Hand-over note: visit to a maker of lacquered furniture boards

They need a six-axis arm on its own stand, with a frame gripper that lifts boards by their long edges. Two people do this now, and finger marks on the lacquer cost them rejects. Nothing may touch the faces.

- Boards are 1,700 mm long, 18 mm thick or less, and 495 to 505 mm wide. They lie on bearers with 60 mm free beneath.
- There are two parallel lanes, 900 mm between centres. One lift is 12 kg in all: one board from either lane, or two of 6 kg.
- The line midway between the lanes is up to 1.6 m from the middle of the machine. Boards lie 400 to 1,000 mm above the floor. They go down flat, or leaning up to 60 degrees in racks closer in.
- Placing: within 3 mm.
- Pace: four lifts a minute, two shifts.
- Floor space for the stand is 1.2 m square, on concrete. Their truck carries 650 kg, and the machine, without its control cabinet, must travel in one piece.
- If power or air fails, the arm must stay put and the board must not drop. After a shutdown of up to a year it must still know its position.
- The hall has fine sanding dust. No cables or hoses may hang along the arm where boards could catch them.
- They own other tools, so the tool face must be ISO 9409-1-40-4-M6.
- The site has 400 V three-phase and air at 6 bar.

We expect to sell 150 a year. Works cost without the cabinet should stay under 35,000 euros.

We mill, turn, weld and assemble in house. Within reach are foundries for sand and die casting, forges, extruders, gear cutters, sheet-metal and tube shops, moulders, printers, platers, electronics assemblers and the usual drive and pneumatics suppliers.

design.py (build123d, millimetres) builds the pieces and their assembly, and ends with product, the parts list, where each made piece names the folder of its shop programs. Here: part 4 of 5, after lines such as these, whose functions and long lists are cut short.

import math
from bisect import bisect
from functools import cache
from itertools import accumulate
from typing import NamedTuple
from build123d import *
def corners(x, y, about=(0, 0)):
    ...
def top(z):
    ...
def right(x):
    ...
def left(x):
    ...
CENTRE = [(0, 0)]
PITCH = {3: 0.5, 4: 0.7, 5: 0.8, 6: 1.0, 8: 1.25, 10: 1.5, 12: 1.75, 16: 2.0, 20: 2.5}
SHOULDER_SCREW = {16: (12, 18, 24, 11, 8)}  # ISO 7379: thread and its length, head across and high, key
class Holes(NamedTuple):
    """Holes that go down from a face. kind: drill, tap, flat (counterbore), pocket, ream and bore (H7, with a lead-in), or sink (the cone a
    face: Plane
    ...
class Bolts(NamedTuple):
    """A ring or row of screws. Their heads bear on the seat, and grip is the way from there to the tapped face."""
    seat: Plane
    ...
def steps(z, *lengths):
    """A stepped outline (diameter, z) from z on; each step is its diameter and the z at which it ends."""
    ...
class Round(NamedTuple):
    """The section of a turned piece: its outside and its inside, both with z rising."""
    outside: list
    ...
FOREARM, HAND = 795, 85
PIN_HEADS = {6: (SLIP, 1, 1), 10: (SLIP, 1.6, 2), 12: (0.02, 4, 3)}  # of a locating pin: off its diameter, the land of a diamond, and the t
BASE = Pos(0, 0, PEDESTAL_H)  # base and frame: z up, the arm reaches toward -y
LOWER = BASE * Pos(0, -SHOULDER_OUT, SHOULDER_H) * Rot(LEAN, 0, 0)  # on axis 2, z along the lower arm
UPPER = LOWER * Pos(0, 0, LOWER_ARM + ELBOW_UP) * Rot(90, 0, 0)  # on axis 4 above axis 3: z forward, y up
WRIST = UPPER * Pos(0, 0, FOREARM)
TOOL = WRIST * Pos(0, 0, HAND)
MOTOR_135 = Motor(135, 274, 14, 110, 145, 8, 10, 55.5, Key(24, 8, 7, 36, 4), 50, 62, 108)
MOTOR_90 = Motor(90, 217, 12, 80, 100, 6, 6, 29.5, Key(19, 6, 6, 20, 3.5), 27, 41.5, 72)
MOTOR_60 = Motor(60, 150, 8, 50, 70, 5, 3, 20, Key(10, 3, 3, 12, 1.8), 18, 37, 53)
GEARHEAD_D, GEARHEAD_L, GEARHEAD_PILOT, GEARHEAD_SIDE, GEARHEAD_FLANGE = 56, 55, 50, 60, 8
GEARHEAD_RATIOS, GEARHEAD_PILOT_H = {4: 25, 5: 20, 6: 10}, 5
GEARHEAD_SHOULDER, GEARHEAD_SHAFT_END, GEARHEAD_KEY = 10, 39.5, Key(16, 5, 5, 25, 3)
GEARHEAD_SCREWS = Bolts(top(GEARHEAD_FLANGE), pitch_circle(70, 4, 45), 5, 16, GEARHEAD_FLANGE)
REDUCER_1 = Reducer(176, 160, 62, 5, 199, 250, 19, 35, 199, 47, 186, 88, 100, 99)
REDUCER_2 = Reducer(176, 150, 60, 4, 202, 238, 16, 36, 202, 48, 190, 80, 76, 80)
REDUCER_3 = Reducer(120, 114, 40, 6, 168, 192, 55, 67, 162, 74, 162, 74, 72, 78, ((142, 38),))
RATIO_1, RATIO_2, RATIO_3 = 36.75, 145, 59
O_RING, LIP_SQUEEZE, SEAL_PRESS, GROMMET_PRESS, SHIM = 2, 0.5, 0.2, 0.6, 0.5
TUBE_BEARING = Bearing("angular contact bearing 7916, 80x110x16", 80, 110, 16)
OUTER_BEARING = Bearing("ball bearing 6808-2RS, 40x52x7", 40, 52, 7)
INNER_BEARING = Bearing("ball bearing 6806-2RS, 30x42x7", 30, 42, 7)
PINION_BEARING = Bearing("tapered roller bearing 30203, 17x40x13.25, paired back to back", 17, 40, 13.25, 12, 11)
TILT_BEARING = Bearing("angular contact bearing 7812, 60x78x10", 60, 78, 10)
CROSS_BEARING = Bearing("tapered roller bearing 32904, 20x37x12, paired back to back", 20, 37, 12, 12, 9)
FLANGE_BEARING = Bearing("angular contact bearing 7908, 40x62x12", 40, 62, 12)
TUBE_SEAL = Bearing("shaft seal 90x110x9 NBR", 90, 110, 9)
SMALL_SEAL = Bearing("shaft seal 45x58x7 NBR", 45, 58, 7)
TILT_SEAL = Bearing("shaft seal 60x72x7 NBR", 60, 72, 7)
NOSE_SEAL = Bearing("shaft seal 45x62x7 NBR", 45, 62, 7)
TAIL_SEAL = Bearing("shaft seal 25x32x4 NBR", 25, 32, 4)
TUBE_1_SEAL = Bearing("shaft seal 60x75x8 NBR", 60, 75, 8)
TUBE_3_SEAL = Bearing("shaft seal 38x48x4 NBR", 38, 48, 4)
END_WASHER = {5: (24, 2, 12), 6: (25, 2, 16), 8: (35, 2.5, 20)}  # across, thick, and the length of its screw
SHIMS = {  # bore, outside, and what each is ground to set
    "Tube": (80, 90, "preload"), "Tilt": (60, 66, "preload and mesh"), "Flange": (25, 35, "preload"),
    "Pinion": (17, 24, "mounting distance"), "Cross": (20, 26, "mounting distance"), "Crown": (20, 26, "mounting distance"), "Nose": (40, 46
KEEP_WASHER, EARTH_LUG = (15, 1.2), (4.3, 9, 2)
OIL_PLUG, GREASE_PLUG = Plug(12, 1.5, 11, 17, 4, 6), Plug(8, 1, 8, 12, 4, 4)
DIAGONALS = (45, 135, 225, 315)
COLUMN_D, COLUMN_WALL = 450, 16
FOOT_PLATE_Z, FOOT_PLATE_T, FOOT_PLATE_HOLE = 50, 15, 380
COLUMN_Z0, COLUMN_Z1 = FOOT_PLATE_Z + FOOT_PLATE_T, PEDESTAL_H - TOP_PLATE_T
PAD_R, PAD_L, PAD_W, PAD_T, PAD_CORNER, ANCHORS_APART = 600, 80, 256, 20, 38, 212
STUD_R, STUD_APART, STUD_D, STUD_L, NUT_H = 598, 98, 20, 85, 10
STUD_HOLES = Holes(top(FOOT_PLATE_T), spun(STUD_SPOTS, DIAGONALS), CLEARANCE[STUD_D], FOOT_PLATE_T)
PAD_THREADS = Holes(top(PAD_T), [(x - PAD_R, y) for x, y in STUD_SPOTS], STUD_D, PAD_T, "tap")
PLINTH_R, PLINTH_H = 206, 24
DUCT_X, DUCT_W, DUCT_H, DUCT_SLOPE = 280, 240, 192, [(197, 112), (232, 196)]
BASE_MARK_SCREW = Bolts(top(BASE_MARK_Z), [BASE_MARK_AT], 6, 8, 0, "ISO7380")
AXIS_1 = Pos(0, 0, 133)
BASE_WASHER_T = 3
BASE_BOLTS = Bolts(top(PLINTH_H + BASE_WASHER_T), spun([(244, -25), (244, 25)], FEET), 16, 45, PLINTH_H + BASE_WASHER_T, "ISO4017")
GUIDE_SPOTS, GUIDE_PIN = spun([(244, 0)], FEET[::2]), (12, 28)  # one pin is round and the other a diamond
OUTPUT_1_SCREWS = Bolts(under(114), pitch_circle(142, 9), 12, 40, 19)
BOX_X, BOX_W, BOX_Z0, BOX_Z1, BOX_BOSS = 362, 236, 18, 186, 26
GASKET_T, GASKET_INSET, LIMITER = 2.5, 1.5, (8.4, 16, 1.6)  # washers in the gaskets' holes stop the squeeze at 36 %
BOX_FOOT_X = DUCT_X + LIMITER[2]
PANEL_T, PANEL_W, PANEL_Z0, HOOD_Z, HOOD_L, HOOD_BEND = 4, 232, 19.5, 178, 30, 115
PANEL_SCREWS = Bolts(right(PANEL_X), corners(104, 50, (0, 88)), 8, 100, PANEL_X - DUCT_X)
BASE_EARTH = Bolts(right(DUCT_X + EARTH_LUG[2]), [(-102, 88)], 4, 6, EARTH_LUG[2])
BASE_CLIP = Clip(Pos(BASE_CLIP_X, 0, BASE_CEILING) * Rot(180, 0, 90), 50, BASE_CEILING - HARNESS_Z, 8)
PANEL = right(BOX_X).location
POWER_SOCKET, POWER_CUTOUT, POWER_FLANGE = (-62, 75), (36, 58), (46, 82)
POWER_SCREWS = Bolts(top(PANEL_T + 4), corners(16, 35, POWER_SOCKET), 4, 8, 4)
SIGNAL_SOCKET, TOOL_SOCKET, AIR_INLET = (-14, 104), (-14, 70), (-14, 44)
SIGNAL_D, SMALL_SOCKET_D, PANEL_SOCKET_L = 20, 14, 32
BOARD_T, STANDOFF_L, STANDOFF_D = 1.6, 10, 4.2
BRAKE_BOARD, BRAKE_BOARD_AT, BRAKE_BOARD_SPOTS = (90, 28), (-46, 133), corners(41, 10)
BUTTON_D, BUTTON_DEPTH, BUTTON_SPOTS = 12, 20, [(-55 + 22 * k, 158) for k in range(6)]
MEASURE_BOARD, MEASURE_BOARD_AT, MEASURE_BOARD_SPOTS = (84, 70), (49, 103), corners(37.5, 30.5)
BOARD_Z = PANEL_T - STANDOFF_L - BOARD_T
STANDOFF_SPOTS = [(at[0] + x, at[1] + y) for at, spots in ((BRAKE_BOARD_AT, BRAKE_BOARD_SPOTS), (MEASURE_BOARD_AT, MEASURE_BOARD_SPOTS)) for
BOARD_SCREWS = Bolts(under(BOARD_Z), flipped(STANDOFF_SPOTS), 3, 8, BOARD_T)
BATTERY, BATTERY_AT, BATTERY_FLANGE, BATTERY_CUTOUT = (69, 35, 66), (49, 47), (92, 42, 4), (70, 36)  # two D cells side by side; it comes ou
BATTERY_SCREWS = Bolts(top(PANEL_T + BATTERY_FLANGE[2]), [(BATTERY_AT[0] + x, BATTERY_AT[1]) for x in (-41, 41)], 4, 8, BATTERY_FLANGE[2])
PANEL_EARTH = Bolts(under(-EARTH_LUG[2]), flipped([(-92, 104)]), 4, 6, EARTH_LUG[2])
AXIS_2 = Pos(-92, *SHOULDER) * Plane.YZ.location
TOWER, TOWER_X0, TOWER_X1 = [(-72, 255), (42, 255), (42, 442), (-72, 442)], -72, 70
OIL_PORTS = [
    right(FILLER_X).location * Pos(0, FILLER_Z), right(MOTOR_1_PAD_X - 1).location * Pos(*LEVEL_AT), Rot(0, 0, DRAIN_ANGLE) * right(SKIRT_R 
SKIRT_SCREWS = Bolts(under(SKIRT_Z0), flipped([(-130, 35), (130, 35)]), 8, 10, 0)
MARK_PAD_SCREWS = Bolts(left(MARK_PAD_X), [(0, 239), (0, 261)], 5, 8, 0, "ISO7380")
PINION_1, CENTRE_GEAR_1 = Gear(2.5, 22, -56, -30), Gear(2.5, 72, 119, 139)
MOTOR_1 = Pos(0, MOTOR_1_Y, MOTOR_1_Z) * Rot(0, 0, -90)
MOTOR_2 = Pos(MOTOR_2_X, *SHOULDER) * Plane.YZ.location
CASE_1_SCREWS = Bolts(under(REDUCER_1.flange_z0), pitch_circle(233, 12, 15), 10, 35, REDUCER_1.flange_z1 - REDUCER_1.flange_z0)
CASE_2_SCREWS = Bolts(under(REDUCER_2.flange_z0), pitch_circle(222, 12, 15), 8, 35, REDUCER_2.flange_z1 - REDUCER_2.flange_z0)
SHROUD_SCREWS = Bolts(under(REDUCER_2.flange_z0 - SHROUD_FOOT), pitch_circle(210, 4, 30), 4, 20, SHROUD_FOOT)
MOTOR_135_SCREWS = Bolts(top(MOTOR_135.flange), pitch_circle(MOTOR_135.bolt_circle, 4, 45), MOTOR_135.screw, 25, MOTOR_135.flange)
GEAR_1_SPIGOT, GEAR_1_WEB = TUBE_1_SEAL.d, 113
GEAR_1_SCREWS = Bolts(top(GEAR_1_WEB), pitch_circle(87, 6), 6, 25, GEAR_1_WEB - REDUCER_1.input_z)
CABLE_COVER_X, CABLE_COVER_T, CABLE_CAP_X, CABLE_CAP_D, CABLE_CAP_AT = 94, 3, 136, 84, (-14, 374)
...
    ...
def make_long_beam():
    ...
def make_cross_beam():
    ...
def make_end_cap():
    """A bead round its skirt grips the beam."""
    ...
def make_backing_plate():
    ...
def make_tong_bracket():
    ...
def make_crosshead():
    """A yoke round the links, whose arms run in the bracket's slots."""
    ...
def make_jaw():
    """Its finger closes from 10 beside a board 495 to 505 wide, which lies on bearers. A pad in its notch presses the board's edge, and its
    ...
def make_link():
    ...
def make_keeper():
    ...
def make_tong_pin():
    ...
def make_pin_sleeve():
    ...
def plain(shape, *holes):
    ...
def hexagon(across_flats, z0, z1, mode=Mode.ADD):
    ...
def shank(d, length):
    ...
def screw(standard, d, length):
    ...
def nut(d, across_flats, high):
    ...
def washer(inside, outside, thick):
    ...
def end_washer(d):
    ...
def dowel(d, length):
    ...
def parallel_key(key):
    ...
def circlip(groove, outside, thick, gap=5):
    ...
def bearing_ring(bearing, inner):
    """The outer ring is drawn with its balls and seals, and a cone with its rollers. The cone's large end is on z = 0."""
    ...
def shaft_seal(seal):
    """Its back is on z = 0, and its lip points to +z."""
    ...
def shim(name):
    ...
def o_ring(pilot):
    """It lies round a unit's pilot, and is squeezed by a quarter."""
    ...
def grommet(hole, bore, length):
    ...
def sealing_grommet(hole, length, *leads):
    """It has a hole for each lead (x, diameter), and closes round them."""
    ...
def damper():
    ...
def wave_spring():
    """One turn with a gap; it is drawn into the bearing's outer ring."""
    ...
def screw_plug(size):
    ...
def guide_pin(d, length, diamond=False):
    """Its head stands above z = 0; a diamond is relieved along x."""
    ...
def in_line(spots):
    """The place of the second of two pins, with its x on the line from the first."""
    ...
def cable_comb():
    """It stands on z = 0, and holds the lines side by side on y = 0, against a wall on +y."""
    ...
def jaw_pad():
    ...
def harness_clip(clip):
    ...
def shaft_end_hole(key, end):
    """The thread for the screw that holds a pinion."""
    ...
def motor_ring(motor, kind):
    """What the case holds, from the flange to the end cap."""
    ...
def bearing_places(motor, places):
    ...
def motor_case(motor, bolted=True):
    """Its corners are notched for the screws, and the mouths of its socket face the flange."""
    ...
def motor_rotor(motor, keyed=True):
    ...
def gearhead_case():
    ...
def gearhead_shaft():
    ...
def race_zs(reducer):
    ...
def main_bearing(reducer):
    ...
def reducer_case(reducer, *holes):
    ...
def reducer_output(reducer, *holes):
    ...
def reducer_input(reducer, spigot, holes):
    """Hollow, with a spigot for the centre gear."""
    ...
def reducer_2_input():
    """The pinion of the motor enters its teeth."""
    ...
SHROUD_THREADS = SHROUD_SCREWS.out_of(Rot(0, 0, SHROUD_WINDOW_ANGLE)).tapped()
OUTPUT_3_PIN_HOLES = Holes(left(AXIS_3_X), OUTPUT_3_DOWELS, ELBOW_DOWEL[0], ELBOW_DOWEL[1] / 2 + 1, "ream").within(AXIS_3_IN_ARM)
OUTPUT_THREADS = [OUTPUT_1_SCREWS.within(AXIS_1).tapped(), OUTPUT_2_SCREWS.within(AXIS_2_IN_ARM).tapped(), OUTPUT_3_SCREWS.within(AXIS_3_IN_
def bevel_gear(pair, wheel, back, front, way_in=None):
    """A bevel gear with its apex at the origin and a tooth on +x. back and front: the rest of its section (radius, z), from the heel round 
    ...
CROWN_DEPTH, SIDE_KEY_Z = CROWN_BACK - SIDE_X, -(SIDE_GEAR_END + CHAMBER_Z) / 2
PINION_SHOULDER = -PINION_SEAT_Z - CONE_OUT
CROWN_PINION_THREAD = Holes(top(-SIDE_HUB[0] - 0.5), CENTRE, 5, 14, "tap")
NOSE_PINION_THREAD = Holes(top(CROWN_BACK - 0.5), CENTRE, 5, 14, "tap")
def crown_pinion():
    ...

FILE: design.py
def crown_wheel(axis):
    """That of axis 5 is screwed and dowelled through its trunnion, and that of axis 6 is splined to the cross shaft."""
    seat, pilot, inside = TRUNNION_X - SIDE_X, CROSS_BEARING.seat / 2 - 0.02, CROSS_SPLINE.hub_d / 2
    hubs = {5: [(8, CROWN_DEPTH), (8, seat - 3), (pilot, seat - 3), (pilot, seat), (33, seat), (33, 15)], 6: [(inside, CROWN_DEPTH), (inside, seat + SHIM), (13, seat + SHIM), (13, seat + 1), (16, seat + 1), (16, 15)]}
    blank = bevel_gear(CROWN_PAIR, True, [(58, CROWN_DEPTH - 3), (52, CROWN_DEPTH)], hubs[axis])
    with BuildPart() as wheel:
        add(blank)
        if axis == 5:
            bore(CROWN_SCREWS.within(Pos(0, 0, SIDE_X)).clear(0, CROWN_DEPTH), Holes(top(CROWN_DEPTH), CROWN_DOWELS, CROWN_DOWEL[0], CROWN_DEPTH))
        else:
            cut_spline(CROSS_SPLINE, seat, CROWN_DEPTH)
    return wheel.part


# The nose set has spiral teeth, which are drawn straight
def nose_pinion():
    teeth = CROSS_SPLINE.along(TRUNNION_X, CROWN_BACK - 0.5)
    back = steps(CROSS_BEARING_XS[0] - SHIM, (SHIMS["Cross"][1], CROSS_BEARING_XS[0] - SHIM), (CROSS_BEARING.journal, teeth.z0), (CROSS_SPLINE.tip_d, teeth.z1))[1:]
    blank = bevel_gear(NOSE_PAIR, False, [(d / 2, z) for d, z in back], [(0, teeth.z1), (0, 26.5)], TRUNNION_SPIGOT)
    with BuildPart() as pinion:
        add(blank)
        cut_teeth(teeth)
        bore(NOSE_PINION_THREAD)
    return pinion.part


def nose_wheel():
    """The rear flange bearing sits on its hub, against the shim that sets its mesh; the circlip and its shim set the preload."""
    shoulder, end = NOSE_TEETH.z1, FLANGE_BEARING_ZS[1] - 0.5
    back = [(33, 25), (23, 28), (23, shoulder - SHIM), *((d / 2, z) for d, z in steps(shoulder - SHIM, (FLANGE_BEARING.journal, end)))]
    front = [(d / 2, z) for d, z in steps(end, (NOSE_SPLINE.d, shoulder), (NOSE_SPLINE.hub_d, NOSE_WHEEL_Z))]
    blank = bevel_gear(NOSE_PAIR, True, back, front, NOSE_SPIGOT - 0.5)
    with BuildPart() as wheel:
        add(blank)
        cut_spline(NOSE_SPLINE, NOSE_WHEEL_Z, shoulder)
    return wheel.part



def power_socket():
    with BuildPart() as socket:
        extrude(outline(corners(POWER_FLANGE[0] / 2, POWER_FLANGE[1] / 2, POWER_SOCKET), 4, top(PANEL_T)), amount=POWER_SCREWS.grip)
        extrude(outline(corners(POWER_CUTOUT[0] / 2 + 2, POWER_CUTOUT[1] / 2 + 1, POWER_SOCKET), 4, top(PANEL_T)), amount=PANEL_SOCKET_L)
        extrude(outline(corners(POWER_CUTOUT[0] / 2 - 0.2, POWER_CUTOUT[1] / 2 - 0.2, POWER_SOCKET), 3, top(PANEL_T)), amount=-18)
        extrude(outline(corners(POWER_CUTOUT[0] / 2 - 1, POWER_CUTOUT[1] / 2 - 2, POWER_SOCKET), 2, top(PANEL_T + PANEL_SOCKET_L)), amount=-14, mode=SUBTRACT)
        bore(POWER_SCREWS.clear(), Holes(top(PANEL_T + PANEL_SOCKET_L - 14), [(POWER_SOCKET[0] + 8 * i, POWER_SOCKET[1] + 8 * j - 20) for i in range(-1, 2) for j in range(6)], 3, 8))
    return socket.part


@cache
def round_socket(d, way=0):
    """It bears on z = 0 with its collar."""
    return turned_piece(Round(steps(-14, (d, 0), (d + 6, 4), (d, PANEL_SOCKET_L - 6))), Holes(top(PANEL_SOCKET_L - 6), CENTRE, way or d - 4, PANEL_SOCKET_L + 10 if way else 12))


def push_button():
    """It bears on z = 0 with its collar."""
    return turned_piece(Round(steps(-BUTTON_DEPTH, (BUTTON_D - 2, -14), (BUTTON_D, 0), (BUTTON_D + 3, 2), (BUTTON_D - 3, 5))))


def battery():
    with BuildPart() as pack:
        extrude(outline(corners(BATTERY[0] / 2, BATTERY[1] / 2, BATTERY_AT), 8, top(PANEL_T)), amount=-BATTERY[2])
        extrude(outline(corners(BATTERY_FLANGE[0] / 2, BATTERY_FLANGE[1] / 2, BATTERY_AT), 5, top(PANEL_T)), amount=BATTERY_FLANGE[2])
        bore(BATTERY_SCREWS.clear())
    return pack.part


def shoulder_screw(d, length):
    thread, thread_l, head, high, key = SHOULDER_SCREW[d]
    with BuildPart() as pivot:
        turn(Round([*shank(thread, thread_l), *steps(0, (d, length), (head, length + high))]), edge=0)
        hexagon(key, length + 2, length + high, SUBTRACT)
    return pivot.part


VALVE_Z = ADAPTER_T + PLATE_FLOOR


def valve():
    with BuildPart() as block:
        with Locations((*VALVE_AT, VALVE_Z)):
            Box(*VALVE, align=FROM_FLOOR)
            with GridLocations(VALVE[0] / 2, 0, 2, 1):
                Cylinder(11, VALVE[2] + 24, align=FROM_FLOOR)
        bore(VALVE_SCREWS.tapped())
    return block.part


PISTON_T, CYLINDER_END = 12, 10
CYLINDER_THREADS = CYLINDER_SCREWS.tapped()
ROD_THREAD = ROD_SCREW.tapped()
PORT_Y, PORT_ZS = -CYLINDER[0] * 0.62 - 6, (CYLINDER_Z - CYLINDER_END + 3, CYLINDER_Z - CYLINDER[1] + CYLINDER_END - 3)


@cache
def cylinder_barrel():
    """Its threads lie on a 40 square; it stands on a corner, so that two of its four threads lie between the bracket's lugs."""
    with BuildPart() as barrel:
        with BuildSketch(top(CYLINDER_Z)):
            RectangleRounded(CYLINDER[0], CYLINDER[0], 6, rotation=45)
        extrude(amount=-CYLINDER[1])
        with BuildSketch(Plane.XZ):
            with Locations(*[(0, z) for z in PORT_ZS]):
                Circle(5)
        extrude(amount=-PORT_Y)
        bore(Holes(top(CYLINDER_Z), CENTRE, ROD_D + 0.1, CYLINDER_END), Holes(top(CYLINDER_Z - CYLINDER_END), CENTRE, CYLINDER_BORE, STROKE + PISTON_T), CYLINDER_THREADS)
    return barrel.part


@cache
def piston():
    z = CYLINDER_Z - CYLINDER_END - STROKE
    return turned_piece(Round(steps(z - PISTON_T, (CYLINDER_BORE - 0.1, z), (ROD_D, ROD_Z))), ROD_THREAD)


# ---------------------------------------------------------------- where the copies stand

def up(z):
    return Pos(0, 0, z)


def spin(angle):
    return Rot(0, 0, angle)


def meshing(driver, gear, toward):
    """The turn of a gear that meshes with one which has a tooth on +x, and lies in the direction toward from it."""
    return spin(toward + 180 + 180 / gear.teeth + toward * driver.teeth / gear.teeth)


OVER = Rot(180, 0, 0)
UPRIGHT = Rot(90, 0, 0)
PANEL_AT = BASE * PANEL
REDUCER_PLACES = [BASE * AXIS_1, BASE * AXIS_2, UPPER * AXIS_3]
SHROUD_AT = REDUCER_PLACES[1] * spin(SHROUD_WINDOW_ANGLE)
OUTPUT_PLACES = [BASE * AXIS_1, LOWER * AXIS_2_IN_ARM, LOWER * AXIS_3_IN_ARM]
MAIN_MOTORS, ELBOW_MOTOR = [BASE * MOTOR_1, BASE * MOTOR_2], UPPER * MOTOR_3
MAIN_ROTORS = [BASE * Pos(MOTOR_1.position) * meshing(CENTRE_GEAR_1, PINION_1, 90), BASE * MOTOR_2]
ELBOW_ROTOR = REDUCER_PLACES[2] * Pos(MOTOR_3_OFF, 0, MOTOR_3_Z) * meshing(CENTRE_GEAR_3, PINION_3, 0)
WRIST_GEARHEADS = [UPPER * place for place in GEARHEADS]
WRIST_MOTORS = [place * up(GEARHEAD_L) for place in WRIST_GEARHEADS]
SHAFT_TURN = 180 / SHAFT_GEAR_5.teeth
SHAFTS = UPPER * spin(SHAFT_TURN)
GEARHEAD_SHAFTS = [
    UPPER * Pos(place.position) * spin(turned) * meshing(wheel, pinion, angle - turned) * OVER for place, (pinion, wheel, angle), turned in zip(GEARHEADS, WRIST_PAIRS, (0, SHAFT_TURN, SHAFT_TURN))]
PINION_SHAFTS = [WRIST * Pos(-SIDE_X, 0, 0) * OVER, WRIST * Pos(SIDE_X, 0, 0) * spin(180) * OVER]
SIDE_GEARS = [PINION_SHAFTS[0] * up(2 * SIDE_KEY_Z), PINION_SHAFTS[1] * OVER]
CHEEKS = [WRIST * side for side in SIDES]
SHAFT_ENDS = {  # where an end washer lies, for each size of screw
    8: [place * up(PINION_1.z0) * OVER for place in MAIN_ROTORS],
    6: [ELBOW_ROTOR * up(PINION_3.z0) * OVER],
    5: [*(place * up(-PINION_NOSE) * OVER for place in GEARHEAD_SHAFTS), *(place * up(-SIDE_HUB[0]) for place in PINION_SHAFTS), CHEEKS[0] * up(CROWN_BACK)]}
END_SCREWS = {d: Bolts(top(thick), CENTRE, d, length, thick, "ISO7380") for d, (_, thick, length) in END_WASHER.items()}
TUBE_BEARINGS = [UPPER * up(z) for z in (REAR_BEARING_Z, FRONT_BEARING_Z)]
OUTER_BEARINGS = [UPPER * up(TUBE_Z0), WRIST * up(FORK_Z - OUTER_BEARING.w)]
INNER_BEARINGS = [UPPER * up(BRACKET_FLOOR - INNER_BEARING.w), WRIST * up(CHAMBER_Z)]
PINION_BEARINGS = [place * seat for place in PINION_SHAFTS for seat in (up(PINION_SHOULDER), up(-SIDE_HUB[1]) * OVER)]
TILT_BEARINGS = [cheek * up(TILT_BEARING_X) for cheek in CHEEKS]
CROSS_BEARINGS = [CHEEKS[0] * up(CROSS_BEARING_XS[0]), CHEEKS[0] * up(TRUNNION_X) * OVER]
FLANGE_BEARINGS = [WRIST * up(z) for z in FLANGE_BEARING_ZS]
COMBS = [*(SHROUD_AT * place for place in SHROUD_COMBS), LOWER * ARM_COMB]
OIL_PLUGS = [*(BASE * port for port in OIL_PORTS), UPPER * ELBOW_PORT]

GREASE_PORTS = {"frame": (BASE, GREASE_2), "housing": (UPPER, GREASE_3, GREASE_4, GREASE_5), "forearm": (WRIST, *GREASE_FORK), "tilt body": (WRIST, *GREASE_TILT)}
GREASE_PLUGS = [(link, frame * holes.face.location * Pos(*spot)) for link, (frame, *ports) in GREASE_PORTS.items()
                for port in ports for holes in port if holes.kind == "tap" for spot in holes.spots]
GASKET_XS = DUCT_X, BOX_X - LIMITER[2]
STOP_PIN_AT = BASE * Pos(0, STOP_PIN_Y, STOP_PIVOT_Z)
GUIDE_PINS = [BASE * Pos(*spot) * spin(math.degrees(math.atan2(GUIDE_SPOTS[1][1] - GUIDE_SPOTS[0][1], GUIDE_SPOTS[1][0] - GUIDE_SPOTS[0][0]))) for spot in GUIDE_SPOTS]
CYLINDERS = [tong * spin(90 - 90 * side) for tong, side in zip(TONGS, KEEPER_SIDES)]
JAW_LAYERS = [(-LAYER, 0), (LAYER, 0), (0, 180)]  # the twins, then the single one
JAWS = [tong * spin(angle) * Pos(0, y, PIVOT_Z) * UPRIGHT for tong in TONGS for y, angle in JAW_LAYERS]
PINS = [tong * Pos(x, 0, PIVOT_Z) * Rot(-90 * side, 0, 0) for tong, side in zip(TONGS, KEEPER_SIDES) for x in (0, -TAIL_X, TAIL_X)]
SLEEVES = [place for left_pin, right_pin in zip(PINS[1::3], PINS[2::3]) for place in (left_pin * OVER, right_pin, right_pin * OVER)]
KEEPERS = [pin * up(STACK) for pin in PINS[1::3]]
BEAMS = TOOL * up(BEAM_Z)

SCREWS = {  # each set, and the frames in which it stands
    "Base bolt": (BASE_BOLTS, BASE), "Panel screw": (PANEL_SCREWS, BASE), "Socket screw": (POWER_SCREWS, PANEL_AT), "Board screw": (BOARD_SCREWS, PANEL_AT),
    "Battery screw": (BATTERY_SCREWS, PANEL_AT), "Base earth screw": (BASE_EARTH, BASE), "Panel earth screw": (PANEL_EARTH, PANEL_AT),
    "Output 1 screw": (OUTPUT_1_SCREWS, BASE), "Case 1 screw": (CASE_1_SCREWS, REDUCER_PLACES[0]),
    "Gear 1 screw": (GEAR_1_SCREWS, REDUCER_PLACES[0]), "Main motor screw": (MOTOR_135_SCREWS, *MAIN_MOTORS), "Main pinion screw": (END_SCREWS[8], *SHAFT_ENDS[8]),
    "Case 2 screw": (CASE_2_SCREWS, REDUCER_PLACES[1]), "Shroud screw": (SHROUD_SCREWS, SHROUD_AT), "Cable cover screw": (CABLE_COVER_SCREWS, BASE), "Output 2 screw": (OUTPUT_2_SCREWS, LOWER),
    "Hub cap screw": (HUB_CAP_SCREWS, LOWER), "Damper screw": (DAMPER_SCREWS, *(LOWER * seat for seat in DAMPER_SEATS)), "Output 3 screw": (OUTPUT_3_SCREWS, LOWER),
    "Case 3 screw": (CASE_3_SCREWS, REDUCER_PLACES[2]), "Gear 3 screw": (GEAR_3_SCREWS, REDUCER_PLACES[2]), "Elbow motor screw": (MOTOR_90_SCREWS, ELBOW_MOTOR),
    "Elbow pinion screw": (END_SCREWS[6], *SHAFT_ENDS[6]), "Lid screw": (LID_SCREWS, UPPER),
    **{f"Gearhead {axis} screw": (GEARHEAD_SCREWS, place) for axis, place in zip(GEARHEAD_RATIOS, WRIST_GEARHEADS)}, "Shaft end screw": (END_SCREWS[5], *SHAFT_ENDS[5]),
    "Base mark screw": (BASE_MARK_SCREW, BASE), "Elbow stop screw": (ELBOW_STOP_SCREWS, REDUCER_PLACES[2]), "Pad screw": (PAD_SCREW, *JAWS),
    "Skirt screw": (SKIRT_SCREWS, BASE), "Frame mark screw": (MARK_PAD_SCREWS, BASE), "Arm mark screw": (MARK_PLATE_SCREW, LOWER), "Elbow boss screw": (ELBOW_BOSS_SCREW, UPPER), "Comb screw": (COMB_SCREW, *COMBS),
    "Bracket screw": (BRACKET_SCREWS, UPPER), "Rear cover screw": (REAR_COVER_SCREWS, UPPER), "Side cover screw": (SIDE_COVER_SCREWS, REDUCER_PLACES[2]),
    "Wheel 4 screw": (WHEEL_4_SCREWS, UPPER), "Wrist flange screw": (WRIST_FLANGE_SCREWS, WRIST), "Fork screw": (FORK_SCREWS, WRIST), "Keep screw": (KEEP_SCREWS, WRIST),
    "Fork cover screw": (FORK_COVER_SCREWS, *CHEEKS), "Trunnion screw": (TRUNNION_SCREWS, CHEEKS[0]), "Crown screw": (CROWN_SCREWS, CHEEKS[1]),
    "Nose cap screw": (NOSE_CAP_SCREWS, WRIST), "Tool screw": (TOOL_SCREWS, TOOL), "Plate screw": (PLATE_SCREWS, TOOL), "Beam screw": (BEAM_SCREWS, TOOL),
    "Valve screw": (VALVE_SCREWS, TOOL), "Cylinder screw": (CYLINDER_SCREWS, *TONGS), "Rod screw": (ROD_SCREW, *TONGS), "Keeper screw": (KEEPER_SCREW, *KEEPERS),
}


def screws(name):
    bolts, *frames = SCREWS[name]
    return [place * screw(bolts.standard, bolts.d, bolts.length) for frame in frames for place in bolts.places(frame)]


if __name__ == "__main__":
    pad, gusset, brace, main_pinion, buffer, grip = make_floor_pad(), make_gusset(), make_brace(), make_motor_135_pinion(), damper(), jaw_pad()
    side_gear, trunnion, fork_cover, long_beam, cross_beam, end_cap = make_side_gear(), make_trunnion(), make_fork_cover(), make_long_beam(), make_cross_beam(), make_end_cap()
    tong_bracket, crosshead, jaw, link, keeper, tong_pin, sleeve = make_tong_bracket(), make_crosshead(), make_jaw(), make_link(), make_keeper(), make_tong_pin(), make_pin_sleeve()
    stud, backing_plate, gasket, button, mesh_ring, pinion_spacer = plain(Round(shank(STUD_D, STUD_L))), make_backing_plate(), make_box_gasket(), push_button(), make_mesh_ring(), make_pinion_spacer()
    motor_grommet = sealing_grommet(GROMMET_D, 8, *MAIN_LEADS.values())

    assembly = Compound(children=[
        *[spin(angle) * Pos(PAD_R, 0, 0) * pad for angle in DIAGONALS],  # Floor pad
        *[Pos(*spot, STUD_L) * stud for spot in STUD_HOLES.spots],  # Levelling stud
        *[Pos(*spot, z) * nut(STUD_D, 30, NUT_H) for z in (FOOT_PLATE_Z - NUT_H, COLUMN_Z0) for spot in STUD_HOLES.spots],  # Levelling nut
        up(FOOT_PLATE_Z) * make_foot_plate(),  # Foot plate-1
        up(COLUMN_Z0) * make_column(),  # Column-1
        BASE * make_top_plate(),  # Top plate-1
        *[spin(angle) * Pos(COLUMN_D / 2, 0, COLUMN_Z0) * UPRIGHT * gusset for angle in DIAGONALS],  # Gusset
        *[spin(angle) * Pos(COLUMN_D / 2, 0, COLUMN_Z1) * UPRIGHT * brace for angle in DIAGONALS],  # Brace
        GUIDE_PINS[0] * guide_pin(*GUIDE_PIN),  # Guide pin-1
        GUIDE_PINS[1] * guide_pin(*GUIDE_PIN, diamond=True),  # Diamond pin-1

        BASE * make_base(),  # Base-1
        *[BASE * Pos(*spot, PLINTH_H) * washer(17, 30, BASE_WASHER_T) for spot in BASE_BOLTS.spots],  # Base washer
        *screws("Base bolt"),  # Base bolt
        *screws("Base mark screw"),  # Base mark screw
        BASE * right(BOX_FOOT_X).location * make_connector_box(),  # Connector box-1
        *[BASE * right(x - (GASKET_T - LIMITER[2]) / 2).location * gasket for x in GASKET_XS],  # Box gasket
        *[BASE * right(x).location * Pos(*spot) * washer(*LIMITER) for x in GASKET_XS for spot in PANEL_SCREWS.spots],  # Gasket washer
        PANEL_AT * make_connector_panel(),  # Connector panel-1
        *screws("Panel screw"),  # Panel screw
        PANEL_AT * power_socket(),  # Power socket-1
        *screws("Socket screw"),  # Socket screw
        PANEL_AT * Pos(*SIGNAL_SOCKET, PANEL_T) * round_socket(SIGNAL_D),  # Signal socket-1
        PANEL_AT * Pos(*TOOL_SOCKET, PANEL_T) * round_socket(SMALL_SOCKET_D),  # Tool socket-1
        PANEL_AT * Pos(*AIR_INLET, PANEL_T) * round_socket(SMALL_SOCKET_D, 6),  # Air inlet-1
        PANEL_AT * Pos(*SIGNAL_SOCKET, -4) * nut(SIGNAL_D, 24, 4),  # Large panel nut-1
        *[PANEL_AT * Pos(*spot, -4) * nut(SMALL_SOCKET_D, 17, 4) for spot in (TOOL_SOCKET, AIR_INLET)],  # Small panel nut
        *[PANEL_AT * Pos(*spot, PANEL_T) * button for spot in BUTTON_SPOTS],  # Brake button
        *[PANEL_AT * Pos(*spot, -4) * nut(BUTTON_D, 14, 4) for spot in BUTTON_SPOTS],  # Button nut
        *[PANEL_AT * Pos(*spot, PANEL_T) * OVER * washer(3, STANDOFF_D, STANDOFF_L) for spot in STANDOFF_SPOTS],  # Standoff
        PANEL_AT * Pos(*BRAKE_BOARD_AT, BOARD_Z) * make_brake_board(),  # Brake board-1
        PANEL_AT * Pos(*MEASURE_BOARD_AT, BOARD_Z) * make_measurement_board(),  # Measurement board-1
        *screws("Board screw"),  # Board screw
        PANEL_AT * battery(),  # Battery-1
        *screws("Battery screw"),  # Battery screw
        *[place * OVER * washer(*EARTH_LUG) for place in (*BASE_EARTH.places(BASE), *PANEL_EARTH.places(PANEL_AT))],  # Earth lug
        *screws("Base earth screw"),  # Base earth screw
        *screws("Panel earth screw"),  # Panel earth screw
        BASE * BASE_CLIP.place * harness_clip(BASE_CLIP),  # Base clip-1

        REDUCER_PLACES[0] * reducer_case(REDUCER_1, CASE_1_SCREWS.clear()),  # Reducer 1 case-1
        OUTPUT_PLACES[0] * reducer_output(REDUCER_1, OUTPUT_THREADS[0]),  # Reducer 1 output-1
        REDUCER_PLACES[0] * reducer_input(REDUCER_1, GEAR_1_SPIGOT, GEAR_1_SCREWS.tapped()),  # Reducer 1 input-1
        *[REDUCER_PLACES[0] * up(z) * main_bearing(REDUCER_1) for z in race_zs(REDUCER_1)],  # Reducer 1 bearing
        REDUCER_PLACES[0] * up(REDUCER_1.flange_z1 - 0.375 * O_RING) * o_ring(REDUCER_1.pilot_d),  # Reducer 1 O-ring-1
        *screws("Output 1 screw"),  # Output 1 screw
        *screws("Case 1 screw"),  # Case 1 screw
        REDUCER_PLACES[0] * make_centre_gear_1(),  # Centre gear 1-1
        *screws("Gear 1 screw"),  # Gear 1 screw
        REDUCER_PLACES[0] * up(GEAR_1_WEB - 1 - TUBE_1_SEAL.w) * shaft_seal(TUBE_1_SEAL),  # Gear 1 seal-1
        BASE * make_frame(),  # Frame-1
        REDUCER_PLACES[0] * make_cable_tube_1(),  # Cable tube 1-1
        STOP_PIN_AT * make_stop_pin(),  # Stop pin-1
        STOP_PIN_AT * turned_piece(ring(STOP_TIP_D - GROMMET_PRESS, STOP_PIN_D, STOP_PIN_Z0 - STOP_PIVOT_Z, STOP_TIP_Z)),  # Stop sleeve-1
        BASE * STOP_FACE.location * up(-STOP_PIVOT_L) * shoulder_screw(STOP_PIVOT_D, STOP_PIVOT_L),  # Stop pivot-1
        BASE * Pos(*MARK_PIN_AT, MARK_PIN_Z) * screw("ISO4762", 10, 10),  # Calibration plug-1
        *[place * screw_plug(OIL_PLUG) for place in OIL_PLUGS],  # Oil plug
        *[place * screw_plug(GREASE_PLUG) for _, place in GREASE_PLUGS],  # Grease plug
        *screws("Skirt screw"),  # Skirt screw
        *screws("Frame mark screw"),  # Frame mark screw
        BASE * right(TOWER_X1).location * make_cable_cover(),  # Cable cover-1
        *screws("Cable cover screw"),  # Cable cover screw
        *[BASE * place * motor_grommet for place in (Pos(*MOTOR_1_OUTLET, TOWER[2][1]) * spin(90), right(CABLE_CAP_X).location * Pos(*MOTOR_2_OUTLET))],  # Grommet
        *[place * motor_case(MOTOR_135) for place in MAIN_MOTORS],  # Main motor case
        *[place * motor_ring(MOTOR_135, "stator") for place in MAIN_MOTORS],  # Main motor stator
        *[place * motor_ring(MOTOR_135, "brake") for place in MAIN_MOTORS],  # Main motor brake
        *[place * motor_ring(MOTOR_135, "resolver") for place in MAIN_MOTORS],  # Main motor resolver
        *[place * motor_ring(MOTOR_135, "bearing") for place in bearing_places(MOTOR_135, MAIN_MOTORS)],  # Main motor bearing
        *[place * motor_rotor(MOTOR_135) for place in MAIN_ROTORS],  # Main motor rotor
        *[place * up(0.375 * O_RING) * o_ring(MOTOR_135.pilot) for place in MAIN_MOTORS],  # Main motor O-ring
        *screws("Main motor screw"),  # Main motor screw
        *[place * main_pinion for place in MAIN_ROTORS],  # Main pinion
        *[place * end_washer(8) for place in SHAFT_ENDS[8]],  # Main pinion washer
        *screws("Main pinion screw"),  # Main pinion screw

        REDUCER_PLACES[1] * reducer_case(REDUCER_2, CASE_2_SCREWS.clear(), SHROUD_THREADS),  # Reducer 2 case-1
        OUTPUT_PLACES[1] * reducer_output(REDUCER_2, OUTPUT_THREADS[1]),  # Reducer 2 output-1
        REDUCER_PLACES[1] * reducer_2_input(),  # Reducer 2 input-1
        *[REDUCER_PLACES[1] * up(z) * main_bearing(REDUCER_2) for z in race_zs(REDUCER_2)],  # Reducer 2 bearing
        REDUCER_PLACES[1] * up(REDUCER_2.flange_z1 - 0.375 * O_RING) * o_ring(REDUCER_2.pilot_d),  # Reducer 2 O-ring-1
        *screws("Case 2 screw"),  # Case 2 screw
        SHROUD_AT * make_shroud(),  # Shroud-1
        *screws("Shroud screw"),  # Shroud screw
        *[place * cable_comb() for place in COMBS],  # Cable comb
        *screws("Comb screw"),  # Comb screw
        LOWER * make_lower_arm(),  # Lower arm-1
        *screws("Arm mark screw"),  # Arm mark screw
        *screws("Output 2 screw"),  # Output 2 screw
        LOWER * left(ROOT_BOSS_X).location * make_hub_cap(),  # Hub cap-1
        *screws("Hub cap screw"),  # Hub cap screw
        *[LOWER * seat * buffer for seat in DAMPER_SEATS],  # Damper
        *screws("Damper screw"),  # Damper screw

        REDUCER_PLACES[2] * reducer_case(REDUCER_3, CASE_3_SCREWS.clear()),  # Reducer 3 case-1
        OUTPUT_PLACES[2] * reducer_output(REDUCER_3, OUTPUT_THREADS[2], OUTPUT_3_PIN_HOLES),  # Reducer 3 output-1
        REDUCER_PLACES[2] * reducer_input(REDUCER_3, GEAR_3_SPIGOT, GEAR_3_SCREWS.tapped()),  # Reducer 3 input-1
        *[REDUCER_PLACES[2] * up(z) * main_bearing(REDUCER_3) for z in race_zs(REDUCER_3)],  # Reducer 3 bearing
        REDUCER_PLACES[2] * up(REDUCER_3.flange_z1 - 0.375 * O_RING) * o_ring(REDUCER_3.pilot_d),  # Reducer 3 O-ring-1
        *screws("Output 3 screw"),  # Output 3 screw
        LOWER * right(AXIS_3_X - ELBOW_DOWEL[1] / 2).location * Pos(*OUTPUT_3_DOWELS[0]) * dowel(*ELBOW_DOWEL),  # Output 3 dowel-1
        LOWER * right(AXIS_3_X).location * in_line(OUTPUT_3_DOWELS) * guide_pin(*ELBOW_DOWEL, diamond=True),  # Output 3 diamond pin-1
        *screws("Case 3 screw"),  # Case 3 screw
        REDUCER_PLACES[2] * make_centre_gear_3(),  # Centre gear 3-1
        *screws("Gear 3 screw"),  # Gear 3 screw
        REDUCER_PLACES[2] * up(GEAR_3_WEB - 1 - TUBE_3_SEAL.w) * shaft_seal(TUBE_3_SEAL),  # Gear 3 seal-1
        UPPER * make_arm_housing(),  # Arm housing-1
        REDUCER_PLACES[2] * make_cable_tube_3(),  # Cable tube 3-1
        REDUCER_PLACES[2] * make_elbow_stop(),  # Elbow stop-1
        *[REDUCER_PLACES[2] * Pos(*spot, REDUCER_3.flange_z0 - ELBOW_DOWEL[1] / 2) * dowel(*ELBOW_DOWEL) for spot in ELBOW_STOP_DOWELS],  # Elbow stop dowel
        *screws("Elbow stop screw"),  # Elbow stop screw
        *screws("Elbow boss screw"),  # Elbow boss screw
        ELBOW_MOTOR * motor_case(MOTOR_90),  # Elbow motor case-1
        ELBOW_MOTOR * motor_ring(MOTOR_90, "stator"),  # Elbow motor stator-1
        ELBOW_MOTOR * motor_ring(MOTOR_90, "brake"),  # Elbow motor brake-1
        ELBOW_MOTOR * motor_ring(MOTOR_90, "resolver"),  # Elbow motor resolver-1
        *[place * motor_ring(MOTOR_90, "bearing") for place in bearing_places(MOTOR_90, [ELBOW_MOTOR])],  # Elbow motor bearing
        ELBOW_ROTOR * motor_rotor(MOTOR_90),  # Elbow motor rotor-1
        ELBOW_MOTOR * up(0.375 * O_RING) * o_ring(MOTOR_90.pilot),  # Elbow motor O-ring-1
        *screws("Elbow motor screw"),  # Elbow motor screw
        ELBOW_ROTOR * make_motor_90_pinion(),  # Elbow pinion-1
        SHAFT_ENDS[6][0] * end_washer(6),  # Elbow pinion washer-1
        *screws("Elbow pinion screw"),  # Elbow pinion screw
        UPPER * ELBOW_CLIP.place * harness_clip(ELBOW_CLIP),  # Elbow clip-1
        UPPER * make_side_cover(),  # Side cover-1
        *screws("Side cover screw"),  # Side cover screw

        UPPER * make_gear_lid(),  # Gear lid-1
        UPPER * Pos(*LID_DOWELS[0], CASE_Z - DOWEL[1] / 2) * dowel(*DOWEL),  # Lid dowel-1
        UPPER * up(CASE_Z) * in_line(LID_DOWELS) * OVER * guide_pin(*DOWEL, diamond=True),  # Lid diamond pin-1
        *screws("Lid screw"),  # Lid screw
        UPPER * up(CASE_Z - SMALL_SEAL.w) * shaft_seal(SMALL_SEAL),  # Small seal-1

        UPPER * Pos(*BRACKET_DOWELS[0], LID_Z - DOWEL[1] / 2) * dowel(*DOWEL),  # Bracket dowel-1
        UPPER * up(LID_Z) * in_line(BRACKET_DOWELS) * OVER * guide_pin(*DOWEL, diamond=True),  # Bracket diamond pin-1
        UPPER * make_motor_bracket(),  # Motor bracket-1
        UPPER * up(SPRING_FLOOR) * wave_spring(),  # Wave spring-1
        *screws("Bracket screw"),  # Bracket screw
        *[place * motor_case(MOTOR_60, False) for place in WRIST_MOTORS],  # Wrist motor case
        *[place * motor_ring(MOTOR_60, "stator") for place in WRIST_MOTORS],  # Wrist motor stator
        *[place * motor_ring(MOTOR_60, "brake") for place in WRIST_MOTORS],  # Wrist motor brake
        *[place * motor_ring(MOTOR_60, "resolver") for place in WRIST_MOTORS],  # Wrist motor resolver
        *[place * motor_ring(MOTOR_60, "bearing") for place in bearing_places(MOTOR_60, WRIST_MOTORS)],  # Wrist motor bearing
        *[place * motor_rotor(MOTOR_60, False) for place in WRIST_MOTORS],  # Wrist motor rotor
        *[place * gearhead_case() for place in WRIST_GEARHEADS],  # Gearhead case
        *[place * gearhead_shaft() for place in GEARHEAD_SHAFTS],  # Gearhead shaft
        *[UPPER * place * mesh_ring for place in MESH_RINGS],  # Mesh ring
        *screws("Gearhead 4 screw"),  # Gearhead 4 screw
        *screws("Gearhead 5 screw"),  # Gearhead 5 screw
        *screws("Gearhead 6 screw"),  # Gearhead 6 screw
        GEARHEAD_SHAFTS[0] * make_gearhead_pinion(),  # Pinion 4-1
        GEARHEAD_SHAFTS[1] * make_drive_pinion_5(),  # Drive pinion 5-1
        GEARHEAD_SHAFTS[2] * make_drive_pinion_6(),  # Drive pinion 6-1
        *[place * end_washer(5) for place in SHAFT_ENDS[5]],  # Shaft end washer
        *screws("Shaft end screw"),  # Shaft end screw
        SHAFTS * make_drive_wheel_5(),  # Drive wheel 5-1
        SHAFTS * make_drive_wheel_6(),  # Drive wheel 6-1
        UPPER * make_rear_cover(),  # Rear cover-1
        *screws("Rear cover screw"),  # Rear cover screw

        UPPER * make_arm_tube(),  # Arm tube-1
        *[place * bearing_ring(TUBE_BEARING, True) for place in TUBE_BEARINGS],  # Tube bearing inner
        *[place * bearing_ring(TUBE_BEARING, False) for place in TUBE_BEARINGS],  # Tube bearing outer
        UPPER * up(NOSE_Z) * OVER * shaft_seal(TUBE_SEAL),  # Tube seal-1
        UPPER * make_seal_ring(),  # Seal ring-1
        UPPER * up(REAR_BEARING_Z - SHIM) * shim("Tube"),  # Tube shim-1
        UPPER * make_wheel_4(),  # Wheel 4-1
        *screws("Wheel 4 screw"),  # Wheel 4 screw
        SHAFTS * make_outer_shaft(),  # Outer shaft-1
        SHAFTS * make_seal_sleeve(),  # Seal sleeve-1
        *[SHAFTS * up(z) * circlip(*OUTER_CLIP) for z in OUTER_CLIP_ZS],  # Outer circlip
        *[place * bearing_ring(OUTER_BEARING, True) for place in OUTER_BEARINGS],  # Outer bearing inner
        *[place * bearing_ring(OUTER_BEARING, False) for place in OUTER_BEARINGS],  # Outer bearing outer
        SHAFTS * up(FOREARM) * make_shaft_gear_5(),  # Shaft gear 5-1
        SHAFTS * make_inner_shaft(),  # Inner shaft-1
        *[SHAFTS * up(z) * parallel_key(INNER_KEY) for z in INNER_KEY_ZS],  # Inner key
        *[place * bearing_ring(INNER_BEARING, True) for place in INNER_BEARINGS],  # Inner bearing inner
        *[place * bearing_ring(INNER_BEARING, False) for place in INNER_BEARINGS],  # Inner bearing outer
        SHAFTS * up(FOREARM) * make_shaft_gear_6(),  # Shaft gear 6-1
        UPPER * up(GUARD_Z0) * make_guard_tube(),  # Guard tube-1
        UPPER * make_guard_bush(),  # Guard bush-1
        UPPER * make_line_duct(),  # Line duct-1
        UPPER * LINE_INLET * spin(90) * sealing_grommet(LINE_INLET_BORE, 6, *((side * LINES_APART / 2, LINE_D) for side in (-1, 1))),  # Line grommet-1
        UPPER * up(REAR_COVER_Z + COLLAR_DEPTH + COVER_WALL) * grommet(REAR_HOLE_D, LINE_DUCT_D - GROMMET_PRESS, COVER_WALL),  # Duct grommet-1
        WRIST * make_wrist_flange(),  # Wrist flange-1
        *screws("Wrist flange screw"),  # Wrist flange screw

        WRIST * make_fork(),  # Fork-1
        WRIST * Pos(*FORK_DOWELS[0], FORK_Z - DOWEL[1] / 2) * dowel(*DOWEL),  # Fork dowel-1
        WRIST * up(FORK_Z) * in_line(FORK_DOWELS) * OVER * guide_pin(*DOWEL, diamond=True),  # Fork diamond pin-1
        *screws("Fork screw"),  # Fork screw
        PINION_SHAFTS[0] * crown_pinion(),  # Bevel pinion 5-1
        PINION_SHAFTS[1] * crown_pinion(),  # Bevel pinion 6-1
        *[place * up(PINION_SHOULDER - SHIM) * shim("Pinion") for place in PINION_SHAFTS],  # Pinion shim
        *[place * bearing_ring(PINION_BEARING, True) for place in PINION_BEARINGS],  # Pinion bearing inner
        *[place * bearing_ring(PINION_BEARING, False) for place in PINION_BEARINGS],  # Pinion bearing outer
        *[place * up(PINION_SHOULDER + PINION_BEARING.cone) * pinion_spacer for place in PINION_SHAFTS],  # Pinion spacer
        *[WRIST * Pos(*spot, CHAMBER_Z - KEEP_WASHER[1]) * washer(5.3, *KEEP_WASHER) for spot in KEEP_SCREWS.spots],  # Keep washer
        *screws("Keep screw"),  # Keep screw
        *[place * up(SIDE_KEY_Z) * parallel_key(SIDE_KEY) for place in PINION_SHAFTS],  # Side key
        *[place * side_gear for place in SIDE_GEARS],  # Side gear
        CHEEKS[1] * up(SIDE_X) * crown_wheel(5),  # Crown wheel 5-1
        CHEEKS[0] * up(SIDE_X) * crown_wheel(6),  # Crown wheel 6-1
        *screws("Crown screw"),  # Crown screw
        *[CHEEKS[1] * Pos(*spot, CROWN_BACK - CROWN_DOWEL[1]) * dowel(*CROWN_DOWEL) for spot in CROWN_DOWELS],  # Crown dowel
        *[cheek * up(TILT_BEARING_X + TILT_BEARING.w) * shim("Tilt") for cheek in CHEEKS],  # Tilt shim
        *[place * bearing_ring(TILT_BEARING, True) for place in TILT_BEARINGS],  # Tilt bearing inner
        *[place * bearing_ring(TILT_BEARING, False) for place in TILT_BEARINGS],  # Tilt bearing outer
        *[cheek * up(TILT_BEARING_X - 0.5 - TILT_SEAL.w) * shaft_seal(TILT_SEAL) for cheek in CHEEKS],  # Tilt seal
        *[cheek * fork_cover for cheek in CHEEKS],  # Fork cover
        *screws("Fork cover screw"),  # Fork cover screw
        WRIST * make_tilt_body(),  # Tilt body-1
        *[cheek * trunnion for cheek in CHEEKS],  # Trunnion
        *screws("Trunnion screw"),  # Trunnion screw
        CHEEKS[0] * nose_pinion(),  # Nose pinion-1
        CHEEKS[0] * up(CROSS_BEARING_XS[0] - SHIM) * shim("Cross"),  # Cross shim-1
        *[place * bearing_ring(CROSS_BEARING, True) for place in CROSS_BEARINGS],  # Cross bearing inner
        *[place * bearing_ring(CROSS_BEARING, False) for place in CROSS_BEARINGS],  # Cross bearing outer
        CHEEKS[0] * make_cross_spacer(),  # Cross spacer-1
        CHEEKS[0] * up(TRUNNION_X) * shim("Crown"),  # Crown shim-1
        WRIST * spin(180) * nose_wheel(),  # Nose wheel-1
        WRIST * up(FLANGE_BEARING_ZS[0] - SHIM) * shim("Nose"),  # Nose shim-1
        WRIST * up(NOSE_WHEEL_Z - SHIM) * shim("Flange"),  # Flange shim-1
        WRIST * up(FLANGE_CLIP_Z) * circlip(*FLANGE_CLIP),  # Flange circlip-1
        WRIST * make_flange_shaft(),  # Flange shaft-1
        *[place * bearing_ring(FLANGE_BEARING, True) for place in FLANGE_BEARINGS],  # Flange bearing inner
        *[place * bearing_ring(FLANGE_BEARING, False) for place in FLANGE_BEARINGS],  # Flange bearing outer
        WRIST * make_hose_liner(),  # Hose liner-1
        WRIST * up(TAIL_SEAL_Z) * shaft_seal(TAIL_SEAL),  # Tail seal-1
        WRIST * make_nose_cap(),  # Nose cap-1
        WRIST * up(TILT_NOSE + NOSE_CAP_T) * OVER * shaft_seal(NOSE_SEAL),  # Nose seal-1
        *screws("Nose cap screw"),  # Nose cap screw

        TOOL * make_adapter(),  # Adapter-1
        TOOL * Pos(*TOOL_DOWEL_AT[0], -TOOL_DOWEL[1] / 2) * dowel(*TOOL_DOWEL),  # Tool dowel-1
        *screws("Tool screw"),  # Tool screw
        TOOL * make_centre_plate(),  # Centre plate-1
        TOOL * Pos(*PLATE_DOWELS[0], ADAPTER_T - TOOL_DOWEL[1] / 2) * dowel(*TOOL_DOWEL),  # Plate dowel-1
        TOOL * up(ADAPTER_T) * in_line(PLATE_DOWELS) * OVER * guide_pin(*TOOL_DOWEL, diamond=True),  # Plate diamond pin-1
        *screws("Plate screw"),  # Plate screw
        TOOL * valve(),  # Valve-1
        *screws("Valve screw"),  # Valve screw
        *[BEAMS * Pos(x * BEAM_APART / 2, 0, 0) * spin(90 + 90 * x) * long_beam for x in (-1, 1)],  # Long beam
        *[BEAMS * Pos(0, y * CROSS_APART / 2, 0) * cross_beam for y in (-1, 1)],  # Cross beam
        *[BEAMS * Pos(x * BEAM_APART / 2, y * (BEAM_L / 2 - END_CAP_T), 0) * Rot(-90 * y, 0, 0) * end_cap for x in (-1, 1) for y in (1, -1)],  # End cap
        *[TOOL * Pos(*spot, PLATE_Z) * washer(6, RIVET_NUT_D, RIVET_NUT_L) for spot in BEAM_SCREWS.spots],  # Rivet nut
        *screws("Beam screw"),  # Beam screw
        TOOL * Pos(*HOSE_HOLE_AT, ADAPTER_T) * OVER * grommet(*HOSE_GROMMET),  # Hose grommet-1
        *[tong * up(CYLINDER_Z) * backing_plate for tong in TONGS],  # Backing plate
        *[place * cylinder_barrel() for place in CYLINDERS],  # Cylinder barrel
        *[place * piston() for place in CYLINDERS],  # Piston
        *[tong * tong_bracket for tong in TONGS],  # Tong bracket
        *screws("Cylinder screw"),  # Cylinder screw
        *[tong * crosshead for tong in TONGS],  # Crosshead
        *screws("Rod screw"),  # Rod screw
        *[tong * Pos(0, CROSS_PIN[1] / 2, CROSS_PIN_Z) * UPRIGHT * dowel(*CROSS_PIN) for tong in TONGS],  # Cross pin
        *[tong * spin(angle) * Pos(0, y, CROSS_PIN_Z) * Rot(0, -LINK_RISE, 0) * UPRIGHT * link for tong in TONGS for y, angle in JAW_LAYERS],  # Link
        *[place * jaw for place in JAWS],  # Jaw
        *[place * grip for place in JAWS],  # Jaw pad
        *screws("Pad screw"),  # Pad screw
        *[place * tong_pin for place in PINS],  # Tong pin
        *[place * up(-PIN_END - E_CLIP[2]) * circlip(*E_CLIP, 8) for place in PINS],  # E-clip
        *[place * sleeve for place in SLEEVES],  # Pin sleeve
        *[place * keeper for place in KEEPERS],  # Keeper
        *screws("Keeper screw"),  # Keeper screw
    ])

    # ------------------------------------------------------------ pieces

    ORANGE, WHITE, BROWN, GREEN, SILVER = "#f7931e paint", "#f4f4f0 paint", "#453a33 paint", "#14f014 paint", "anodised aluminium"
    STEEL, IRON, GEAR_STEEL, SHAFT_STEEL, ALLOY, CAST_ALLOY = "mild steel S235", "ductile iron", "case-hardening steel 16MnCr5", "steel C45", "aluminium 6061-T6", "aluminium A356"
    MADE = {
        (STEEL, BROWN): ["Foot plate", "Column", "Top plate", "Gusset", "Brace"],
        (STEEL, WHITE): ["Connector panel", "Hub cap"],
        (IRON, WHITE): ["Base", "Lower arm"],
        (IRON, ORANGE): ["Frame"],
        (CAST_ALLOY, WHITE): ["Connector box"],
        (CAST_ALLOY, ORANGE): ["Arm housing", "Arm tube", "Fork"],
        (ALLOY, ORANGE): ["Shroud", "Elbow stop", "Gear lid", "Wrist flange", "Fork cover", "Tilt body", "Nose cap"],
        (ALLOY, "aluminium"): ["Motor bracket", "Backing plate"],
        (GEAR_STEEL, "steel"): [
            "Main pinion", "Centre gear 1", "Elbow pinion", "Centre gear 3", "Pinion 4", "Wheel 4", "Drive pinion 5", "Drive pinion 6", "Drive wheel 6",
            "Shaft gear 6", "Side gear", "Cable tube 1", "Cable tube 3", "Seal sleeve", "Seal ring"],
        (SHAFT_STEEL, "steel"): ["Outer shaft", "Inner shaft", "Trunnion", "Flange shaft", "Mesh ring", "Pinion spacer", "Cross spacer"],
        ("alloy steel 42CrMo4", "steel"): ["Drive wheel 5", "Shaft gear 5"],
        ("structural steel S355", ORANGE): ["Stop pin"],
        ("PA12", ORANGE): ["Cable cover"],
        ("PA12", "white plastic"): ["Line duct"],
        ("foam", "black rubber"): ["Box gasket"],
        ("PC-ABS", ORANGE): ["Rear cover", "Side cover"],
        ("TPE", "#14f014 plastic"): ["End cap"],
        ("acetal (POM)", "white plastic"): ["Guard bush", "Hose liner"],
        (ALLOY, "#14600f paint"): ["Adapter"],
        (ALLOY, "#14f8ff paint"): ["Centre plate"],
        ("aluminium 6063-T6", GREEN): ["Long beam", "Cross beam"],
        ("aluminium 6063-T6", SILVER): ["Tong bracket"],
        (ALLOY, SILVER): ["Jaw", "Link", "Keeper", "Pin sleeve"],
        ("stainless steel 303", "stainless steel"): ["Tong pin", "Crosshead"],
        ("stainless steel 304", "stainless steel"): ["Guard tube"],
        ("FR4", "green plastic"): ["Brake board", "Measurement board"],
    }

    def threads(*groups, male=False):
        return [{"male": male, "d": holes.d, "pitch": holes.pitch or PITCH[holes.d], "from": xyz(holes.face.from_local_coords((x, y, 0))), "to": xyz(holes.face.from_local_coords((x, y, -holes.depth)))}
                for holes in groups for x, y in holes.spots]

    def xyz(vector):
        return [round(value, 4) for value in vector]

    def bought(name, material="steel", finish=None, **more):
        return {"bought": name, "material": material, "finish": finish or material, **more}

    def o_ring_round(pilot):
        return bought(f"ORING {pilot + 2}x{O_RING}", "rubber NBR", "black rubber")

    def motor_unit(prefix, name, grams, thread=None):
        parts = {"case": ("aluminium", ORANGE), "stator": ("steel", "copper"), "brake": ("steel",), "resolver": ("steel",), "bearing": ("steel",), "rotor": ("steel",)}
        return {f"{prefix} {part}": bought(name, *look, grams=mass, **({"threads": threads(thread)} if thread and part == "rotor" else {})) for (part, look), mass in zip(parts.items(), grams)}

    def reducer_unit(axis, reducer, name, finish, grams, gear_screws=(), case_threads=()):
        return {
            f"Reducer {axis} case": bought(name, finish=finish, grams=grams[0], threads=threads(*case_threads)),
            f"Reducer {axis} output": bought(name, finish=finish, grams=grams[1], threads=threads(OUTPUT_THREADS[axis - 1])),
            f"Reducer {axis} input": bought(name, grams=grams[2], threads=threads(*(bolts.tapped() for bolts in gear_screws))), f"Reducer {axis} bearing": bought(name, grams=grams[3]),
            f"Reducer {axis} O-ring": o_ring_round(reducer.pilot_d)}

    def key_name(key):
        return f"parallel key DIN 6885, {key.w}x{key.h}x{key.length}"

    def panel_thread(d, male):
        return threads(Holes(top(0 if male else 4), CENTRE, d, 14 if male else 4, pitch=1), male=male)

    GEARMOTOR = (
        "AC servo gearmotor 600 W, 1.9 N m, 6000 rpm, 0.9 kg cm2, with 24 V brake (1.8 N m, on axis 6 1.1), resolver and planetary gearbox: "
        + ", ".join(f"{ratio}:1 on axis {axis}" for axis, ratio in GEARHEAD_RATIOS.items()))
    CROWN_SETS = {axis: f"lapped bevel gear set of axis {axis}, module 2, 15 and 60 teeth, case hardened" for axis in (5, 6)}
    NOSE_SET = "lapped spiral bevel gear set, module {}, {} and {} teeth, case hardened, splined".format(*NOSE_PAIR)
    AIR_CYLINDER = f"compact air cylinder {CYLINDER_BORE} x {STROKE}, double acting, M{ROD_SCREW.d} female rod, with position switch"
    SEALS = {"Tube": TUBE_SEAL, "Small": SMALL_SEAL, "Tilt": TILT_SEAL, "Nose": NOSE_SEAL, "Tail": TAIL_SEAL, "Gear 1": TUBE_1_SEAL, "Gear 3": TUBE_3_SEAL}
    BEARINGS = {"Tube": TUBE_BEARING, "Outer": OUTER_BEARING, "Inner": INNER_BEARING, "Pinion": PINION_BEARING, "Tilt": TILT_BEARING, "Cross": CROSS_BEARING, "Flange": FLANGE_BEARING}
    DOWELS = {"Lid dowel": DOWEL, "Bracket dowel": DOWEL, "Fork dowel": DOWEL, "Plate dowel": TOOL_DOWEL, "Tool dowel": TOOL_DOWEL}
    HARD_PINS = {"Output 3 dowel": ELBOW_DOWEL, "Elbow stop dowel": ELBOW_DOWEL, "Crown dowel": CROWN_DOWEL, "Cross pin": CROSS_PIN}
    # A diamond pin is pressed in with its lands across the line to its dowel
    DIAMOND_PINS = {"Output 3 diamond pin": ELBOW_DOWEL, "Lid diamond pin": DOWEL, "Bracket diamond pin": DOWEL, "Fork diamond pin": DOWEL, "Plate diamond pin": TOOL_DOWEL}
    # Socket screws are of class 12.9; those on shaft ends, gears and reducers go in with threadlocker, which is not listed
    pieces = {
        **{name: {"folder": name.lower().replace(" ", "_"), "material": material, "finish": finish} for (material, finish), names in MADE.items() for name in names},
        **{name: {"bought": f"{bolts.standard} M{bolts.d}x{bolts.length}"} for name, (bolts, *_) in SCREWS.items()},
        **{name: {"bought": f"ISO2338 {d}x{length}"} for name, (d, length) in DOWELS.items()},
        **{name: bought(f"hardened dowel pin ISO 8734, {d}x{length}") for name, (d, length) in HARD_PINS.items()},
        **{name: bought(f"hardened locating pin, {head} head {GUIDE_PIN[0]} g6") for name, head in (("Guide pin", "round"), ("Diamond pin", "diamond"))},
        **{name: bought(f"hardened dowel pin {d} m6 x {length}, with a diamond head e7 and lands of {PIN_HEADS[d][1]}") for name, (d, length) in DIAMOND_PINS.items()},
        **{f"{name} bearing {part}": bought(bearing.name) for name, bearing in BEARINGS.items() for part in ("inner", "outer")},
        **{f"{name} seal": bought(seal.name, "rubber NBR", "black rubber") for name, seal in SEALS.items()},
        **{f"{name} shim": bought(f"shim ring {bore}x{outside}x{SHIM}, ground to set {job}") for name, (bore, outside, job) in SHIMS.items()},
        **{f"{name} clip": bought(f"rubber-lined pipe clip {clip.bore} mm, with M{clip.thread} stud", threads=threads(Holes(top(0), CENTRE, clip.thread, clip.stud), male=True))
           for name, clip in (("Base", BASE_CLIP), ("Elbow", ELBOW_CLIP))},
        **{name: bought(key_name(key)) for name, key in (("Inner key", INNER_KEY), ("Side key", SIDE_KEY))},
        **{name: bought(f"end washer for M{d}, {END_WASHER[d][0]}x{END_WASHER[d][1]}") for name, d in (("Main pinion washer", 8), ("Elbow pinion washer", 6), ("Shaft end washer", 5))},
        "Main motor O-ring": o_ring_round(MOTOR_135.pilot), "Elbow motor O-ring": o_ring_round(MOTOR_90.pilot),
        **motor_unit("Main motor", "AC servo motor 4.4 kW, 14 N m, 135 square, with 24 V brake and resolver", (4600, 5200, 1900, 300, 250, 3600), shaft_end_hole(MOTOR_135.key, MOTOR_135.shaft_end)),
        **motor_unit("Elbow motor", "AC servo motor 1.6 kW, 5.2 N m, 90 square, with 24 V brake and resolver", (1700, 1950, 650, 100, 80, 1400), shaft_end_hole(MOTOR_90.key, MOTOR_90.shaft_end)),
        **motor_unit("Wrist motor", GEARMOTOR, (470, 600, 200, 35, 25, 660)),
        "Gearhead case": bought(GEARMOTOR, finish="blackened steel", grams=520),
        "Gearhead shaft": bought(GEARMOTOR, grams=480, threads=threads(shaft_end_hole(GEARHEAD_KEY, GEARHEAD_SHAFT_END))),
        **reducer_unit(1, REDUCER_1, f"hollow cycloidal reducer {RATIO_1}:1, 980 N m, sealed, with main bearings for 2450 N m of tilt, 4900 at a stop", WHITE, (7300, 8200, 2200, 400), [GEAR_1_SCREWS]),
        **reducer_unit(2, REDUCER_2, f"cycloidal reducer {RATIO_2}:1, 1600 N m, sealed, with main bearings", ORANGE, (10400, 7600, 1200, 420), case_threads=[SHROUD_THREADS]),
        **reducer_unit(3, REDUCER_3, f"hollow cycloidal reducer {RATIO_3}:1, 600 N m, sealed, with main bearings", ORANGE, (5600, 3600, 1000, 300), [GEAR_3_SCREWS]),
        **{f"Bevel pinion {axis}": bought(name, threads=threads(CROWN_PINION_THREAD)) for axis, name in CROWN_SETS.items()},
        **{f"Crown wheel {axis}": bought(name) for axis, name in CROWN_SETS.items()},
        "Nose pinion": bought(NOSE_SET, threads=threads(NOSE_PINION_THREAD)), "Nose wheel": bought(NOSE_SET),
        "Floor pad": {"folder": "floor_pad", "material": STEEL, "finish": BROWN, "threads": threads(PAD_THREADS)},
        "Levelling stud": {"bought": f"ROD M{STUD_D}x{STUD_L}"}, "Levelling nut": {"bought": f"ISO4035 M{STUD_D}"}, "Base washer": {"bought": "ISO7089 M16"},
        "Standoff": {"bought": f"STANDOFF M3x{STANDOFF_L}"}, "E-clip": {"bought": f"DIN6799 {E_CLIP[0]}"}, "Calibration plug": {"bought": "ISO4762 M10x10", "finish": ORANGE},
        "Keep washer": bought("large washer ISO 7093, M5"),
        "Outer circlip": bought("circlip DIN 471, 40x1.75", "spring steel", "blackened steel", flexible=True),
        "Flange circlip": bought("circlip DIN 471, 25x1.2", "spring steel", "blackened steel", flexible=True),
